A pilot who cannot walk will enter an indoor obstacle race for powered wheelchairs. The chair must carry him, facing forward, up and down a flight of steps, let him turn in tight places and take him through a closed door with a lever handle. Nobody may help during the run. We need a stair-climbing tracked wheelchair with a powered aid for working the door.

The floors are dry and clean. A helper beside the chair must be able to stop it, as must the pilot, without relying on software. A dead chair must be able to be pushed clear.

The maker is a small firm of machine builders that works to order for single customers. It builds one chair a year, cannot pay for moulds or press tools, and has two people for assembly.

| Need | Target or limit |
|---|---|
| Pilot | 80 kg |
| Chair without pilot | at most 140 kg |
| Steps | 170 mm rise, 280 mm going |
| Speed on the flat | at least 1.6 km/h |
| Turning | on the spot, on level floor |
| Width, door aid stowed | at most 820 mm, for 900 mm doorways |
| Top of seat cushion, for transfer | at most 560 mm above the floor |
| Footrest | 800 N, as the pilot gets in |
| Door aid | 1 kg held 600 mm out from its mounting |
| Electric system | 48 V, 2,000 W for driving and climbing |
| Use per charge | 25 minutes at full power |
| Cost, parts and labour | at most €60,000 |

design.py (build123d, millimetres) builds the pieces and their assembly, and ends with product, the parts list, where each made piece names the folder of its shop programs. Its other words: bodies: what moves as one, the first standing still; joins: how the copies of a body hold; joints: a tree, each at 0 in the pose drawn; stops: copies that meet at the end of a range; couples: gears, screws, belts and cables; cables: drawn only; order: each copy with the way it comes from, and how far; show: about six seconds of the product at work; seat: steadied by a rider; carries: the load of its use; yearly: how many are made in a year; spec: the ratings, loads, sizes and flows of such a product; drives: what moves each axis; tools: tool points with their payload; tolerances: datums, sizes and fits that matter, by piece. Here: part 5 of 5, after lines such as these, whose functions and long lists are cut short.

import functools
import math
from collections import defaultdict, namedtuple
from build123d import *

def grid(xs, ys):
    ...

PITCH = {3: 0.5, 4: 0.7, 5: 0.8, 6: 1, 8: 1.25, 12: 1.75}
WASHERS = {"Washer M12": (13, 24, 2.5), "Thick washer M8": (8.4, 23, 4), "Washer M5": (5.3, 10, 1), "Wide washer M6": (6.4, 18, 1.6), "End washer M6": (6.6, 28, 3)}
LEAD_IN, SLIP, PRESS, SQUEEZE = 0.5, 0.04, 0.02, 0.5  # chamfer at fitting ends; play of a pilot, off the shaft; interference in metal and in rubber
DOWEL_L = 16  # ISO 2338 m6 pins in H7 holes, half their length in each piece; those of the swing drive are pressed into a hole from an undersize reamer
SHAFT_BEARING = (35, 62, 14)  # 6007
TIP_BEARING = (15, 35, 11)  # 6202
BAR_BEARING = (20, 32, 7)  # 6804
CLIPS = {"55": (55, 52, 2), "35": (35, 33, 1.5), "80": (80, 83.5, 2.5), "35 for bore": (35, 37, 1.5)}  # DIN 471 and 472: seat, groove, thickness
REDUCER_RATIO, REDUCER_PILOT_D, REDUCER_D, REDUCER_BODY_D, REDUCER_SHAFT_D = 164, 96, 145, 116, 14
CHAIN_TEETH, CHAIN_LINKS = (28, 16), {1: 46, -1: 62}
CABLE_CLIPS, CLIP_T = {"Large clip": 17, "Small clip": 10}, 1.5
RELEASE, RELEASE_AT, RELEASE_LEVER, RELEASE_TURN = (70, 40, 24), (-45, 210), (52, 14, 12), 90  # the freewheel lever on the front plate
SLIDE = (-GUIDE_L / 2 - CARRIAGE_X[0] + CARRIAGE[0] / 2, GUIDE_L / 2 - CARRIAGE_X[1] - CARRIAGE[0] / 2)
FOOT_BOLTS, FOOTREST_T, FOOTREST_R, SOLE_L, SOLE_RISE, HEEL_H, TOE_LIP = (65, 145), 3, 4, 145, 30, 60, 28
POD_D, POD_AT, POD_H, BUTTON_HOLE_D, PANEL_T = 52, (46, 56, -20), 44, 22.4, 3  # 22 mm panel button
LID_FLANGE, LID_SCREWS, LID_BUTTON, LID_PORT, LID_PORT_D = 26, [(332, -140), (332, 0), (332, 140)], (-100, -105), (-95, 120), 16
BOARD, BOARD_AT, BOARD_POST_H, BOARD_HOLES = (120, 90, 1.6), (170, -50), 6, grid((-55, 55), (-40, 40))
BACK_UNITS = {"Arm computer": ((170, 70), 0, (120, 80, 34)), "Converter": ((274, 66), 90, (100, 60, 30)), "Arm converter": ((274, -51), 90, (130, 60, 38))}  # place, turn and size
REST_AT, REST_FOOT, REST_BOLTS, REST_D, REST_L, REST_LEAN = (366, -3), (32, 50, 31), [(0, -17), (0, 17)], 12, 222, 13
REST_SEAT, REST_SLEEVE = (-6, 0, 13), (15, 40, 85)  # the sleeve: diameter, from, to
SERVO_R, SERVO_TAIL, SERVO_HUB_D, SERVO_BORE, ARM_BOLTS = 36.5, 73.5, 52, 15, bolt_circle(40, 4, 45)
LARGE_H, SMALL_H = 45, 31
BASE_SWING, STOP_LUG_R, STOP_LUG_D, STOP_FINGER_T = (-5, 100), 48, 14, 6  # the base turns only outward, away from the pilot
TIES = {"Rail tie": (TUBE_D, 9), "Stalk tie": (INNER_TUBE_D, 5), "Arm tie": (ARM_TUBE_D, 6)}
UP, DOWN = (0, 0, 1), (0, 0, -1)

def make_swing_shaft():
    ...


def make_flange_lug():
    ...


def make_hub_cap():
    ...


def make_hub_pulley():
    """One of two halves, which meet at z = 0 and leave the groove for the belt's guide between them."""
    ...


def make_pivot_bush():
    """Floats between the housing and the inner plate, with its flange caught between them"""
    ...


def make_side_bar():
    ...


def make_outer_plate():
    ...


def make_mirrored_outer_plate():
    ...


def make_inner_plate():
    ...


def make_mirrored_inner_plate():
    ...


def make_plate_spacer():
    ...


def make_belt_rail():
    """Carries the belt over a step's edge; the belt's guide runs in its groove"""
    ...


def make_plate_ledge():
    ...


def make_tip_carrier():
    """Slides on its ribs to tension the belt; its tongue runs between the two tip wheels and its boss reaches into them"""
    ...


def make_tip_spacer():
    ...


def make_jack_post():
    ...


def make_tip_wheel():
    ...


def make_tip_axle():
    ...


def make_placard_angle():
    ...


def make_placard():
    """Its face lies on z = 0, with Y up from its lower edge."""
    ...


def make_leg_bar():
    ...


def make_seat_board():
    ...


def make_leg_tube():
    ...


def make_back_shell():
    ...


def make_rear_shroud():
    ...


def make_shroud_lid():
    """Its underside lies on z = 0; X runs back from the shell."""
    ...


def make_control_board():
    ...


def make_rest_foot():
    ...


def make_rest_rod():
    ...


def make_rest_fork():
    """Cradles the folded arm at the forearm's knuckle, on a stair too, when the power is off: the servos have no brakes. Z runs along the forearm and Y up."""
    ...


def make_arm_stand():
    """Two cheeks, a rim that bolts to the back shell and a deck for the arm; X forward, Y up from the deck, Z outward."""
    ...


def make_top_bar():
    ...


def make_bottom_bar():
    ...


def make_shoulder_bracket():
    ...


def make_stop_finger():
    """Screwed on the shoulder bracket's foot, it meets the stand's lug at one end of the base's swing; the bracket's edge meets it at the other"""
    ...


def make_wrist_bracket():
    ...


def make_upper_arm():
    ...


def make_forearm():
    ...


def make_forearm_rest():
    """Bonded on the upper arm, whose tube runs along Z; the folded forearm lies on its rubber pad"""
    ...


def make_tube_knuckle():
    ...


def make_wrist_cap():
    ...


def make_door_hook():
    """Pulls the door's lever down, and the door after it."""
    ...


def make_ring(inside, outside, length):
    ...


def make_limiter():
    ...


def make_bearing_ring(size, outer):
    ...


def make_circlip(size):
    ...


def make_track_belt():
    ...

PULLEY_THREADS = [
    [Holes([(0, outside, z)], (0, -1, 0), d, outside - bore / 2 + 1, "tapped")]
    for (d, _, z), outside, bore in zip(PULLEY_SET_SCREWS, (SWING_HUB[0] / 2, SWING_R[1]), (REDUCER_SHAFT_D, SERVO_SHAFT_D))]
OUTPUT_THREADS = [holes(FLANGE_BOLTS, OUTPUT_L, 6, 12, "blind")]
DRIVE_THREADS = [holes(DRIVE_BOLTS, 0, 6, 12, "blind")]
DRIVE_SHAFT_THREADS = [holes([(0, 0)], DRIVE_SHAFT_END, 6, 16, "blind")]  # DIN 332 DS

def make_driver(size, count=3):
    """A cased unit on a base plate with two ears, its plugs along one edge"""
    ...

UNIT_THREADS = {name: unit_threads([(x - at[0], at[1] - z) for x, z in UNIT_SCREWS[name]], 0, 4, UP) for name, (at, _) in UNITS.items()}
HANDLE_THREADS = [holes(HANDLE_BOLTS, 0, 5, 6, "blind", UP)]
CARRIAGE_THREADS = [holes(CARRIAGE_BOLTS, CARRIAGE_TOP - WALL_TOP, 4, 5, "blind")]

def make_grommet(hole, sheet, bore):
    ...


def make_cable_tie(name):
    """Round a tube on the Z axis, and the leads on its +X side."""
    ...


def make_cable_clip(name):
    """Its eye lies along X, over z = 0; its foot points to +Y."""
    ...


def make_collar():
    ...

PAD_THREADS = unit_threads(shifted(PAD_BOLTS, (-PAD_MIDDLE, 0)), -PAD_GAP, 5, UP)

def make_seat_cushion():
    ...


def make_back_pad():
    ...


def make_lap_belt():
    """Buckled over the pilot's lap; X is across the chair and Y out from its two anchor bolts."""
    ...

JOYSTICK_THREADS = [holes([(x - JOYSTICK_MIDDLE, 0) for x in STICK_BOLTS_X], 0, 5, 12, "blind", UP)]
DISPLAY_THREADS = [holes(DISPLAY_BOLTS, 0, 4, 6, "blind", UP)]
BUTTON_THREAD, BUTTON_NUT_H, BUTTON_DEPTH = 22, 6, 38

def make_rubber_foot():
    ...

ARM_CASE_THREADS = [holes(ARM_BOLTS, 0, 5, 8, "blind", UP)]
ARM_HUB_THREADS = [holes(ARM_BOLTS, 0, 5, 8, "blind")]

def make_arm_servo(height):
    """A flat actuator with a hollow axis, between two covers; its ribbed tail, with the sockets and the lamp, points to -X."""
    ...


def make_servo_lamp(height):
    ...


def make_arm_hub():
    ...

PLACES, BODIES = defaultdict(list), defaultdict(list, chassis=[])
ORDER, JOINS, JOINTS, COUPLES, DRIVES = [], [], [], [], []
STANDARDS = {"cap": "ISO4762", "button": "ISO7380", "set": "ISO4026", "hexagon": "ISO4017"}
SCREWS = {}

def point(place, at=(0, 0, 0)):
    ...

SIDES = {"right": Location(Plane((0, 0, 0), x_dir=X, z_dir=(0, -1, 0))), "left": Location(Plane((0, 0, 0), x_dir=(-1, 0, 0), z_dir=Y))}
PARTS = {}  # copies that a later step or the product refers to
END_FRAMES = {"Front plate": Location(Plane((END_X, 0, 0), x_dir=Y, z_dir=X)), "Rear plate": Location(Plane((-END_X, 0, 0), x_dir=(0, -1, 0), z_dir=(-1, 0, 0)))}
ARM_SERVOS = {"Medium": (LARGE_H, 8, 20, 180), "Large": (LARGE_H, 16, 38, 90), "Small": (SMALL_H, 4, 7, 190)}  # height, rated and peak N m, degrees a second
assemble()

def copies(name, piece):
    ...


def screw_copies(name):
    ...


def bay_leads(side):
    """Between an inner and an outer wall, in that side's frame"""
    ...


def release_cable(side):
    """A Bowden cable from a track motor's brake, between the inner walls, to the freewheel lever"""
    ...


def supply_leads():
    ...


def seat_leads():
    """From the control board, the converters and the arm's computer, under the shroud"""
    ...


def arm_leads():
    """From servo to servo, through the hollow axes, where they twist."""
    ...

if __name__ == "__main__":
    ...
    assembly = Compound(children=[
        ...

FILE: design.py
        *copies("Leg tube", make_leg_tube()),  # Leg tube
        *copies("Wide washer M6", make_ring(*WASHERS["Wide washer M6"])),  # Wide washer M6
        *copies("Leg bar", make_leg_bar()),  # Leg bar
        *copies("Collar", make_collar()),  # Collar
        *copies("Rail tie", make_cable_tie("Rail tie")),  # Rail tie
        *copies("Stalk tie", make_cable_tie("Stalk tie")),  # Stalk tie
        *copies("Seat board", make_seat_board()),  # Seat board
        *copies("Seat cushion", make_seat_cushion()),  # Seat cushion
        *copies("Back shell", make_back_shell()),  # Back shell
        *copies("Lap belt", make_lap_belt()),  # Lap belt
        *copies("Arm stand", make_arm_stand()),  # Arm stand
        *copies("Top bar", make_top_bar()),  # Top bar
        *copies("Bottom bar", make_bottom_bar()),  # Bottom bar
        *copies("Medium servo", make_arm_servo(LARGE_H)),  # Medium servo
        *copies("Medium servo hub", make_arm_hub()),  # Medium servo hub
        *copies("Medium servo lamp", make_servo_lamp(LARGE_H)),  # Medium servo lamp
        *copies("Limiter", make_limiter()),  # Limiter
        *copies("Shoulder bracket", make_shoulder_bracket()),  # Shoulder bracket
        *copies("Stop finger", make_stop_finger()),  # Stop finger
        *copies("Cable bush", make_ring(9, SERVO_BORE + SQUEEZE, 6)),  # Cable bush
        *copies("Large servo", make_arm_servo(LARGE_H)),  # Large servo
        *copies("Large servo hub", make_arm_hub()),  # Large servo hub
        *copies("Large servo lamp", make_servo_lamp(LARGE_H)),  # Large servo lamp
        *copies("Tube knuckle", make_tube_knuckle()),  # Tube knuckle
        *copies("Upper arm", make_upper_arm()),  # Upper arm
        *copies("Forearm rest", make_forearm_rest()),  # Forearm rest
        *copies("Rubber pad", make_rubber_foot()),  # Rubber pad
        *copies("Arm tie", make_cable_tie("Arm tie")),  # Arm tie
        *copies("Forearm", make_forearm()),  # Forearm
        *copies("Wrist cap", make_wrist_cap()),  # Wrist cap
        *copies("Small servo", make_arm_servo(SMALL_H)),  # Small servo
        *copies("Small servo hub", make_arm_hub()),  # Small servo hub
        *copies("Small servo lamp", make_servo_lamp(SMALL_H)),  # Small servo lamp
        *copies("Wrist bracket", make_wrist_bracket()),  # Wrist bracket
        *copies("Door hook", make_door_hook()),  # Door hook
        *copies("Rest foot", make_rest_foot()),  # Rest foot
        *copies("Rest rod", make_rest_rod()),  # Rest rod
        *copies("Rest sleeve", make_ring(REST_D - SQUEEZE, REST_SLEEVE[0], REST_SLEEVE[2] - REST_SLEEVE[1])),  # Rest sleeve
        *copies("Rest fork", make_rest_fork()),  # Rest fork
        *copies("Back pad", make_back_pad()),  # Back pad
        *copies("Board spacer", make_ring(3.2, 6, BOARD_POST_H)),  # Board spacer
        *copies("Control board", make_control_board()),  # Control board
        *copies("Arm computer", make_driver(BACK_UNITS["Arm computer"][2])),  # Arm computer
        *copies("Converter", make_driver(BACK_UNITS["Converter"][2])),  # Converter
        *copies("Arm converter", make_driver(BACK_UNITS["Arm converter"][2])),  # Arm converter
        *copies("Large clip", make_cable_clip("Large clip")),  # Large clip
        *copies("Small clip", make_cable_clip("Small clip")),  # Small clip
        *copies("Shroud lid", make_shroud_lid()),  # Shroud lid
        *copies("Lid grommet", make_grommet(LID_PORT_D, PANEL_T, 12)),  # Lid grommet
        *copies("Rear shroud", make_rear_shroud()),  # Rear shroud
        *copies("Swing shaft", make_swing_shaft()),  # Swing shaft
        *copies("Bearing 6007 inner", make_bearing_ring(SHAFT_BEARING, outer=False)),  # Bearing 6007 inner
        *copies("Bearing 6007 outer", make_bearing_ring(SHAFT_BEARING, outer=True)),  # Bearing 6007 outer
        *copies("Circlip 35", make_circlip("35")),  # Circlip 35
        *copies("Tip carrier", make_tip_carrier()),  # Tip carrier
        *copies("Bearing 6202 inner", make_bearing_ring(TIP_BEARING, outer=False)),  # Bearing 6202 inner
        *copies("Bearing 6202 outer", make_bearing_ring(TIP_BEARING, outer=True)),  # Bearing 6202 outer
        *copies("Tip spacer", make_tip_spacer()),  # Tip spacer
        *copies("Circlip 35 for bore", make_circlip("35 for bore")),  # Circlip 35 for bore
        *copies("Tip axle", make_tip_axle()),  # Tip axle
        *copies("Tip wheel", make_tip_wheel()),  # Tip wheel
        *copies("Inner plate", make_inner_plate()),  # Inner plate
        *copies("Mirrored inner plate", make_mirrored_inner_plate()),  # Mirrored inner plate
        *copies("Plate spacer", make_plate_spacer()),  # Plate spacer
        *copies("Jack post", make_jack_post()),  # Jack post
        *copies("Belt rail", make_belt_rail()),  # Belt rail
        *copies("Pivot bush", make_pivot_bush()),  # Pivot bush
        *copies("Hub pulley", make_hub_pulley()),  # Hub pulley
        *copies("Track belt", make_track_belt()),  # Track belt
        *copies("Outer plate", make_outer_plate()),  # Outer plate
        *copies("Mirrored outer plate", make_mirrored_outer_plate()),  # Mirrored outer plate
        *copies("Flange lug", make_flange_lug()),  # Flange lug
        *copies("Plate ledge", make_plate_ledge()),  # Plate ledge
        *copies("Hub cap", make_hub_cap()),  # Hub cap
        *copies("Side bar", make_side_bar()),  # Side bar
        *copies("Bearing 6804 inner", make_bearing_ring(BAR_BEARING, outer=False)),  # Bearing 6804 inner
        *copies("Bearing 6804 outer", make_bearing_ring(BAR_BEARING, outer=True)),  # Bearing 6804 outer
        *copies("Thick washer M8", make_ring(*WASHERS["Thick washer M8"])),  # Thick washer M8
        *copies("Placard angle", make_placard_angle()),  # Placard angle
        *copies("Placard", make_placard()),  # Placard
        *screw_copies("Button screw M4x6"),  # Button screw M4x6
        *screw_copies("Button screw M4x8"),  # Button screw M4x8
        *screw_copies("Button screw M4x16"),  # Button screw M4x16
        *screw_copies("Button screw M4x20"),  # Button screw M4x20
        *screw_copies("Button screw M5x8"),  # Button screw M5x8
        *screw_copies("Button screw M5x10"),  # Button screw M5x10
        *screw_copies("Button screw M5x12"),  # Button screw M5x12
        *screw_copies("Button screw M5x16"),  # Button screw M5x16
        *screw_copies("Button screw M5x20"),  # Button screw M5x20
        *screw_copies("Button screw M5x30"),  # Button screw M5x30
        *screw_copies("Button screw M5x50"),  # Button screw M5x50
        *screw_copies("Button screw M6x12"),  # Button screw M6x12
        *screw_copies("Button screw M6x16"),  # Button screw M6x16
        *screw_copies("Button screw M6x25"),  # Button screw M6x25
        *screw_copies("Button screw M6x35"),  # Button screw M6x35
        *screw_copies("Button screw M6x40"),  # Button screw M6x40
        *screw_copies("Button screw M8x20"),  # Button screw M8x20
        *screw_copies("Cap screw M3x12"),  # Cap screw M3x12
        *screw_copies("Cap screw M4x10"),  # Cap screw M4x10
        *screw_copies("Cap screw M4x12"),  # Cap screw M4x12
        *screw_copies("Cap screw M4x16"),  # Cap screw M4x16
        *screw_copies("Cap screw M5x10"),  # Cap screw M5x10
        *screw_copies("Cap screw M5x12"),  # Cap screw M5x12
        *screw_copies("Cap screw M5x14"),  # Cap screw M5x14
        *screw_copies("Cap screw M5x16"),  # Cap screw M5x16
        *screw_copies("Cap screw M5x20"),  # Cap screw M5x20
        *screw_copies("Cap screw M5x25"),  # Cap screw M5x25
        *screw_copies("Cap screw M5x30"),  # Cap screw M5x30
        *screw_copies("Cap screw M6x16"),  # Cap screw M6x16
        *screw_copies("Cap screw M6x20"),  # Cap screw M6x20
        *screw_copies("Cap screw M6x30"),  # Cap screw M6x30
        *screw_copies("Cap screw M8x25"),  # Cap screw M8x25
        *screw_copies("Cap screw M8x45"),  # Cap screw M8x45
        *screw_copies("Hexagon screw M12x25"),  # Hexagon screw M12x25
        *screw_copies("Set screw M4x4"),  # Set screw M4x4
        *screw_copies("Set screw M5x10"),  # Set screw M5x10
        *screw_copies("Set screw M6x6"),  # Set screw M6x6
        *screw_copies("Set screw M8x40"),  # Set screw M8x40
    ])

# ================= The product =================
AL, AL7075, SHEET_AL, STEEL, ALLOY, NYLON = "aluminium 6061-T6", "aluminium 7075-T6", "aluminium 5052-H32", "structural steel S355", "alloy steel 42CrMo4", "PA12"
BRIGHT, BLACK, BLUE, RED = "aluminium", "#1c1c1e paint", "#2b3a78 paint", "#b4242c paint"
DARK, GREY, WHITE = "#1e1e20 plastic", "#85858a plastic", "#ececf0 plastic"
MADE = {
    (AL, BRIGHT): ["Inner wall", "Drive plate", "Drive post", "Bearing housing", "Bearing spacer", "Sleeve spacer", "Sprocket spacer", "Hub pulley", "Inner plate", "Outer plate", "Plate spacer", "Plate ledge",
                   "Mirrored inner plate", "Mirrored outer plate", "Flange lug", "Tip carrier", "Tip spacer", "Jack post", "Tip wheel", "Side bar", "Placard angle", "Rail stop", "Riser", "Seat base",
                   "Clevis", "Cylinder anchor", "Top bar", "Bottom bar", "Wrist bracket", "Rest foot"],
    (AL, BLACK): ["Outer wall", "Front plate", "Rear plate", "Stalk", "Post clamp", "Shoulder bracket", "Stop finger", "Upper arm", "Forearm"],
    (AL7075, BRIGHT): ["Hub flange", "Hub cap", "Leg bar", "Rest rod"],
    (SHEET_AL, BRIGHT): ["Belly pan", "Deck"],
    (SHEET_AL, BLACK): ["Back shell", "Footrest"],
    (SHEET_AL, "#3c3c40 paint"): ["Battery box", "Shroud lid"],
    (ALLOY, "steel"): ["Drive sleeve", "Swing shaft", "Tip axle", "Idler stud"],
    (STEEL, BLUE): ["Lower rail", "Back post", "Front strut", "Upper rail", "Rear stub", "Cross tube", "Seat post", "Frame liner", "Frame foot", "Side brace", "Leg tube"],
    (STEEL, BLACK): ["Joystick post", "Post liner"],
    ("acetal (POM)", DARK): ["Pivot bush", "Chain idler"],
    ("HDPE", DARK): ["Belt rail"],
    ("ABS", WHITE): ["Placard", "Rear shroud"],
    ("plywood", BLACK): ["Seat board"],
    (NYLON, DARK): ["Tube knuckle", "Wrist cap", "Door hook", "Stop pod", "Forearm rest"],
    (NYLON, "#2b3a78 plastic"): ["Stalk head"],
    (NYLON, GREY): ["Arm stand", "Rest fork"],
    ("FR4", "green"): ["Control board"]}


def bought(name, finish, grams, table=(), material="steel", **more):
    threads = [{"male": False, "d": row.d, "pitch": PITCH[row.d], "from": list(at), "to": list(Vector(at) + Vector(row.along) * row.depth)} for row in table for at in row.points]
    return {"bought": name, "finish": finish, "material": material, "grams": grams, **({"threads": threads} if threads else {}), **more}


REDUCER = f"cycloidal reducer size 25, {REDUCER_RATIO}:1, 245 N m, with output bearing and seals"
SWING_SERVO = "brushless servo motor 48 V 200 W, 60 frame, with spring-applied brake 2 N m and encoder"
GEARMOTOR = "brushless motor 48 V 600 W with spring-applied brake 5 N m, cable release with its switch, encoder and planetary gearbox 40:1"
GUIDE = "linear guide size 15, rail 520 with two ball carriages"
CYLINDER = "electric cylinder 48 V 60 W, 1500 N, stroke 200, self-locking, with RS-485 driver, position sensor and limit switches, set 3 short of the stops"
RELEASE_UNIT = "brake release lever for two Bowden cables, quarter turn, with detents"
BUTTON = "emergency stop button 22 mm, two break contacts, with ring nut"
BUTTON_M22 = {"d": BUTTON_THREAD, "pitch": 1, "from": [0, 0, 0]}
BOUGHT = {
    "Track belt": bought("timing belt 520 H 300 with lugs and notched guide K13, urethane on steel cord", "#d6cec2 plastic", 1120, material="TPU"),
    "Swing belt": bought("timing belt HTD 500-5M-15", "black rubber", 30, material="rubber CR"),
    "Reducer pulley": bought("timing pulley HTD 80-5M-15, bore 14 with keyway and set-screw thread", BRIGHT, 470, PULLEY_THREADS[0], "aluminium"),
    "Motor pulley": bought("timing pulley HTD 16-5M-15, bore 11 with keyway and set-screw thread", "steel", 55, PULLEY_THREADS[1]),

    "Short chain": bought(f"roller chain ISO 606 08B-1, {CHAIN_LINKS[1]} links", "blackened steel", 410),
    "Long chain": bought(f"roller chain ISO 606 08B-1, {CHAIN_LINKS[-1]} links", "blackened steel", 550),
    "Hub sprocket": bought("sprocket 08B-1, 28 teeth, bore 55 with keyway", "steel", 760),
    "Drive sprocket": bought("sprocket for two 08B-1 chains, 16 teeth, bore 20 with keyway", "steel", 400),
    "Reducer case": bought(REDUCER, "steel", 2400), "Reducer output": bought(REDUCER, "steel", 1250, OUTPUT_THREADS), "Reducer input": bought(REDUCER, "steel", 80),
    "Swing motor": bought(SWING_SERVO, BLACK, 1050), "Swing rotor": bought(SWING_SERVO, "steel", 300),
    "Track motor": bought(GEARMOTOR, BLACK, 5100, DRIVE_THREADS), "Track motor shaft": bought(GEARMOTOR, "steel", 500, DRIVE_SHAFT_THREADS),
    "Encoder ring": bought("magnetic ring 104 x 112 for an absolute encoder", "blackened steel", 65),
    "Read head": bought("absolute encoder read head 5 V, SSI", DARK, 25, material="aluminium"),
    "Swing driver": bought("servo driver 48 V 15 A peak, RS-485, with safe torque off and a brake output fed from its own 24 V terminal", "#3c3c40 paint", 220, material="aluminium"),
    "Track driver": bought("servo driver 48 V 45 A peak, RS-485, with safe torque off and a brake output fed from its own 24 V terminal", "#3c3c40 paint", 400, material="aluminium"),
    "Contactor": bought("contactor 48 V 150 A, coil 24 V 4 W, with a precharge resistor on a contact that makes first", DARK, 380, UNIT_THREADS["Contactor"], "PA6-GF30 V0"),
    "Fuse block": bought("fuse block 58 V 100 A, five branch fuses, minus bar and signal terminals", DARK, 260, UNIT_THREADS["Fuse block"], "PA6-GF30 V0"),
    "Converter": bought("DC converter 48 V to 24 V 150 W, short-circuit proof", BRIGHT, 230, material="aluminium"),
    "Arm converter": bought("DC converter 48 V to 36 V 480 W, short-circuit proof, with output clamp", BRIGHT, 420, material="aluminium"),
    "Brake chopper": bought("brake chopper 56 V with resistor, 600 W for 30 s", BRIGHT, 340, UNIT_THREADS["Brake chopper"], "aluminium"),
    "Release housing": bought(RELEASE_UNIT, DARK, 90, material="aluminium"), "Release lever": bought(RELEASE_UNIT, RED, 35, material="aluminium"),
    "Battery": bought("lithium-ion battery pack 48 V 25 Ah with main fuse 100 A, protection board, thermistor and plug", DARK, 9400, material="ABS V0"),
    "Battery handle": bought("flat strap handle, two M5 inserts at 140", "black rubber", 45, HANDLE_THREADS, "PA6"),
    "Battery pad": bought("self-adhesive foam pad 100 x 150 x 4", "black rubber", 8, material="foam"),
    "Roof pad": bought("self-adhesive foam pad 70 x 110 x 10, drawn squeezed", "black rubber", 10, material="foam"),
    "Isolator": bought("battery isolator switch 48 V 150 A, two poles, with a fused outlet 5 A", DARK, 130, material="PA6-GF30 V0"),
    "Arm computer": bought("single-board computer 24 V 10 W in a case, with Ethernet", BRIGHT, 300, material="aluminium"),
    "Guide rail": bought(GUIDE, "steel", 750), "Carriage": bought(GUIDE, "#8fbf98 paint", 180, CARRIAGE_THREADS),
    "Rail cap": bought("cap for a guide rail's M4 counterbore", "#4f9a66 plastic", 0.1, material="PP"),
    "Seat cylinder": bought(CYLINDER, BRIGHT, 1150, material="aluminium"), "Cylinder rod": bought(CYLINDER, "chrome", 350),
    "Seat cushion": bought("wheelchair seat cushion 390 x 390, covered foam on a base with hook-and-loop tape", "#1a1a1c fabric", 900, material="ABS"),
    "Back pad": bought("wheelchair back cushion 400 x 368, covered foam on a base with inserts", "#1a1a1c fabric", 850, PAD_THREADS, "ABS"),
    "Lap belt": bought("lap belt 48 mm with buckle and steel anchor plates", "#202024 fabric", 220, material="fabric"),
    "Foot strap": bought("foot strap 40 mm with buckle and steel eyelets", "#202024 fabric", 60, material="fabric"),
    "Joystick": bought("joystick 5 V, two axes with two opposed Hall outputs each, and mode buttons, in a housing", DARK, 240, JOYSTICK_THREADS, "ABS"),
    "Display": bought("touch display 4.3 inch 5 V 2 W, serial, in a housing", DARK, 150, DISPLAY_THREADS, "ABS"),
    "Stop button": bought(BUTTON, "#b4242c plastic", 45, material="PA6", threads=[{"male": True, **BUTTON_M22, "to": [0, 0, -14]}]),
    "Button nut": bought(BUTTON, DARK, 3, material="PA6", threads=[{"male": False, **BUTTON_M22, "to": [0, 0, BUTTON_NUT_H]}]),
    "Tube plug": bought("ribbed plug for tube 25 x 2", DARK, 4, material="TPE"),
    "Collar": bought("clamp collar, bore 20, with its screw", BRIGHT, 30, material="aluminium"),
    "Reflector": bought("rear reflector with a clip for tube 25", "#b4242c plastic", 15, material="PC"),
    "Rest sleeve": bought("rubber sleeve, bore 12, against chafing of the arm's leads", "#d2b22a plastic", 4, material="rubber"),
    "Rubber pad": {"bought": "FOOT 10x3"},
    **{f"Dowel {d}": {"bought": f"ISO2338 {d}x{DOWEL_L}"} for d in (5, 6, 8)},
    "Diamond pin": bought(f"diamond locating pin 8 x {DOWEL_L}, hardened, shank m6", "steel", 5),
    "Board spacer": bought("spacer 3.2 x 6 x 6", WHITE, 0.2, material="PA6"),
    "Sleeve key": bought("flat key DIN 6885-3 B 16 x 7 x 25", "steel", 22),
    "Thick washer M8": bought("washer DIN 6340 M8, hardened", "steel", 11),
    **{f"Washer M{d}": {"bought": f"ISO7089 M{d}"} for d in (5, 12)},
    "Wide washer M6": bought("washer ISO 7093 M6", "steel", 3),
    "End washer M6": bought("shaft end washer 6.6 x 28 x 3", "steel", 14),
    "Limiter": bought("flanged compression limiter M5, 7 x 10", BRIGHT, 0.6, material="aluminium"),
    "Power bush": bought("rubber cable bush for hole 30", "black rubber", 4, material="rubber EPDM"),
    **{name: bought("cable tie 4 mm", DARK, 1, material="PA6", flexible=True) for name in TIES},
    **{name: bought(f"cable clip, bore {bore}", DARK, 2, material="PA6") for name, bore in CABLE_CLIPS.items()},
    "Post plug": bought("ribbed plug for tube 20 x 2", DARK, 2.5, material="TPE"),
    "Lid grommet": bought("rubber grommet for hole 16, sheet 3", "black rubber", 2, material="rubber EPDM"),
    "Cable bush": bought("rubber cable bush for hole 15", "black rubber", 1, material="rubber EPDM"),
    **{f"Lock nut M{d}": {"bought": f"ISO7040 M{d}"} for d in (5, 6, 8)},
    **{f"Circlip {size}": bought(f"circlip DIN {471 if groove < seat else 472} {seat}", "blackened steel", round(seat * thickness / 12), material="spring steel", flexible=True)
       for size, (seat, groove, thickness) in CLIPS.items()},
    **{f"Bearing {size} {ring}": {"bought": f"BEARING {size}"} for size in ("6202", "6804") for ring in ("inner", "outer")},
    **{f"Bearing {size} {ring}": bought(f"ball bearing {size}-2RS", "steel", grams)
       for size, masses in (("6911", (65, 120)), ("6007", (50, 105))) for ring, grams in zip(("inner", "outer"), masses)},
    **{f"{model} servo{part}": bought(f"modular servo actuator 24-48 V {rated} N m, with gears, bearing, encoders and driver", finish, grams, table, material)
       for model, (height, rated, *_) in ARM_SERVOS.items()
       for part, finish, grams, table, material in (
           ("", RED, 427 if height == LARGE_H else 272, ARM_CASE_THREADS, "aluminium"), (" hub", BLACK, 60, ARM_HUB_THREADS, "aluminium"), (" lamp", "#9fe8c0 plastic", 3, (), "PC"))},
    **{name: {"bought": f"{STANDARDS[head]} M{d}x{length}", "finish": "zinc steel"} for name, (head, d, length) in SCREWS.items()}}

FRONT, REAR, TRACKS = ([f"{end} {side} {what}" for side in SIDES] for end, what in (("front", "flipper"), ("rear", "flipper"), ("rear", "track")))

product = {
    "name": "Stair-climbing tracked race wheelchair",
    "yearly": 1,
    "pieces": {**{name: {"folder": name.lower().replace(" ", "_"), "material": material, "finish": finish} for (material, finish), names in MADE.items() for name in names}, **BOUGHT},
    "bodies": dict(BODIES),
    "joins": JOINS,
    "joints": JOINTS,
    "stops": [
        *[{"joint": "seat", "at": at, "between": [PARTS["carriage", end], PARTS["stop", end]]} for at, end in zip(SLIDE, (-1, 1))],
        *[{"joint": "arm base", "at": at, "between": [PARTS[name], PARTS["stand"]]} for at, name in zip(BASE_SWING, ("Shoulder bracket", "finger"))],
        *[{"joint": "freewheel", "at": at, "between": PARTS["release"][::-1]} for at in (0, RELEASE_TURN)],
        {"joint": "shoulder", "at": 0, "between": [PARTS["Forearm"][0], PARTS["fork"]]},
        {"joint": "elbow", "at": 0, "between": [PARTS["Forearm"][1], PARTS["pad"]]}],
    "couples": COUPLES,
    "drives": DRIVES,
    "tools": [{"on": PARTS["hook piece"], "at": PARTS["hook tip"], "payload_kg": 1}],
    # 48 V, 100 A: battery with main fuse, its loop (2 x 16 mm2), isolator, contactor, then both fuse blocks and the chopper, on single cores of 16 mm2, 8 across.
    # Each fuse block feeds a track driver (40 A, 2 x 6 mm2, with a signal lead) and two swing drivers (15 A, 2 x 1.5 mm2 and signals in one lead); the drivers' logic runs on 48 V.
    # The right block also feeds the seat cylinder (5 A, with RS-485) and the contactor's coil; the left one the arm's converter (15 A, 2 x 1.5 mm2 in a service loop).
    # A track motor has three phases of 4 mm2 and a lead for brake, release switch and encoder; a swing motor has one hybrid lead (3 x 1 mm2, brake, encoder).
    # A swing driver also reads its flipper's absolute head (5 V, SSI).
    # 24 V, 6 A: the converter, fed from the isolator's fused outlet by the right service loop, to the arm's computer and the control board; it feeds no motor.
    # 36 V, 13 A: the arm's converter. Its lead and the computer's Ethernet go to the base servo; the five servos, with drivers and encoders inside, hang in a chain on hybrid leads.
    # 5 V, 1 A: the control board's regulator, for its processor and tilt sensor, the joystick and the display, each on its own lead.
    # The control loop takes RS-485, RUN and BRAKE (24 V, 2.5 A) to the left fuse block's terminals, and a cross lead on to the right one's.
    # RUN feeds the contactor's coil and the six drivers' safe-torque-off inputs; BRAKE is the only supply of the six brakes.
    # Each of the two passes one break contact of the pilot's button, one of the helper's, and one of the watchdog's relay: any of them takes the torque off and closes the brakes.
    "cables": [*supply_leads(), *bay_leads("right"), *bay_leads("left"), *map(release_cable, SIDES), *seat_leads(), *arm_leads()],
    "order": ORDER,
    "tolerances": {"together": [  # screwed together, reamed through both and marked as pairs; the chassis in a trial build, with its hub bores in line
        ("Drive sleeve", "Hub pulley"), *grid(["Hub flange"], ("Outer plate", "Mirrored outer plate")), *grid(("Inner wall", "Outer wall"), END_FRAMES)]},
    "carries": [{"on": [PARTS["cushion"]], "newtons": 800}],
    "seat": PARTS["cushion"],
    "show": [
        {"move": {**dict.fromkeys(FRONT, -28), **dict.fromkeys(REAR, 30), **dict.fromkeys(TRACKS, 150), "shoulder": -90}, "seconds": 1.4},
        {"move": {"arm base": 90, "elbow": 90, **dict.fromkeys(TRACKS, 250)}, "seconds": 0.9},
        {"move": {"shoulder": -165, "elbow": 160, "wrist": -90}, "seconds": 1},
        {"move": {"hook": 90, "shoulder": -174}, "seconds": 0.6},
        {"move": {"shoulder": -90, "elbow": 90, "wrist": 0, "hook": 0}, "seconds": 1},
        {"move": {"arm base": 0, "elbow": 0, **dict.fromkeys(TRACKS, 350)}, "seconds": 0.8},
        {"move": {**dict.fromkeys(FRONT, -28), **dict.fromkeys(REAR, -4), **dict.fromkeys(TRACKS, 550), "seat": 115, "shoulder": 0}, "seconds": 1.7}],
    "spec": {
        "grams": 140000,
        "volts": 48, "watts": 2000,
        "loads": [
            *[{"joint": name, "newton_metres": 440} for name in (FRONT[0], REAR[0])],  # the loaded chair held on two tips
            {"on": PARTS["footrest"], "newtons": 800, "way": list(DOWN), "at": point(PLACES["Footrest"][0], (SOLE_L / 2, 0, FOOTREST_T))}]},  # the pilot getting in
}
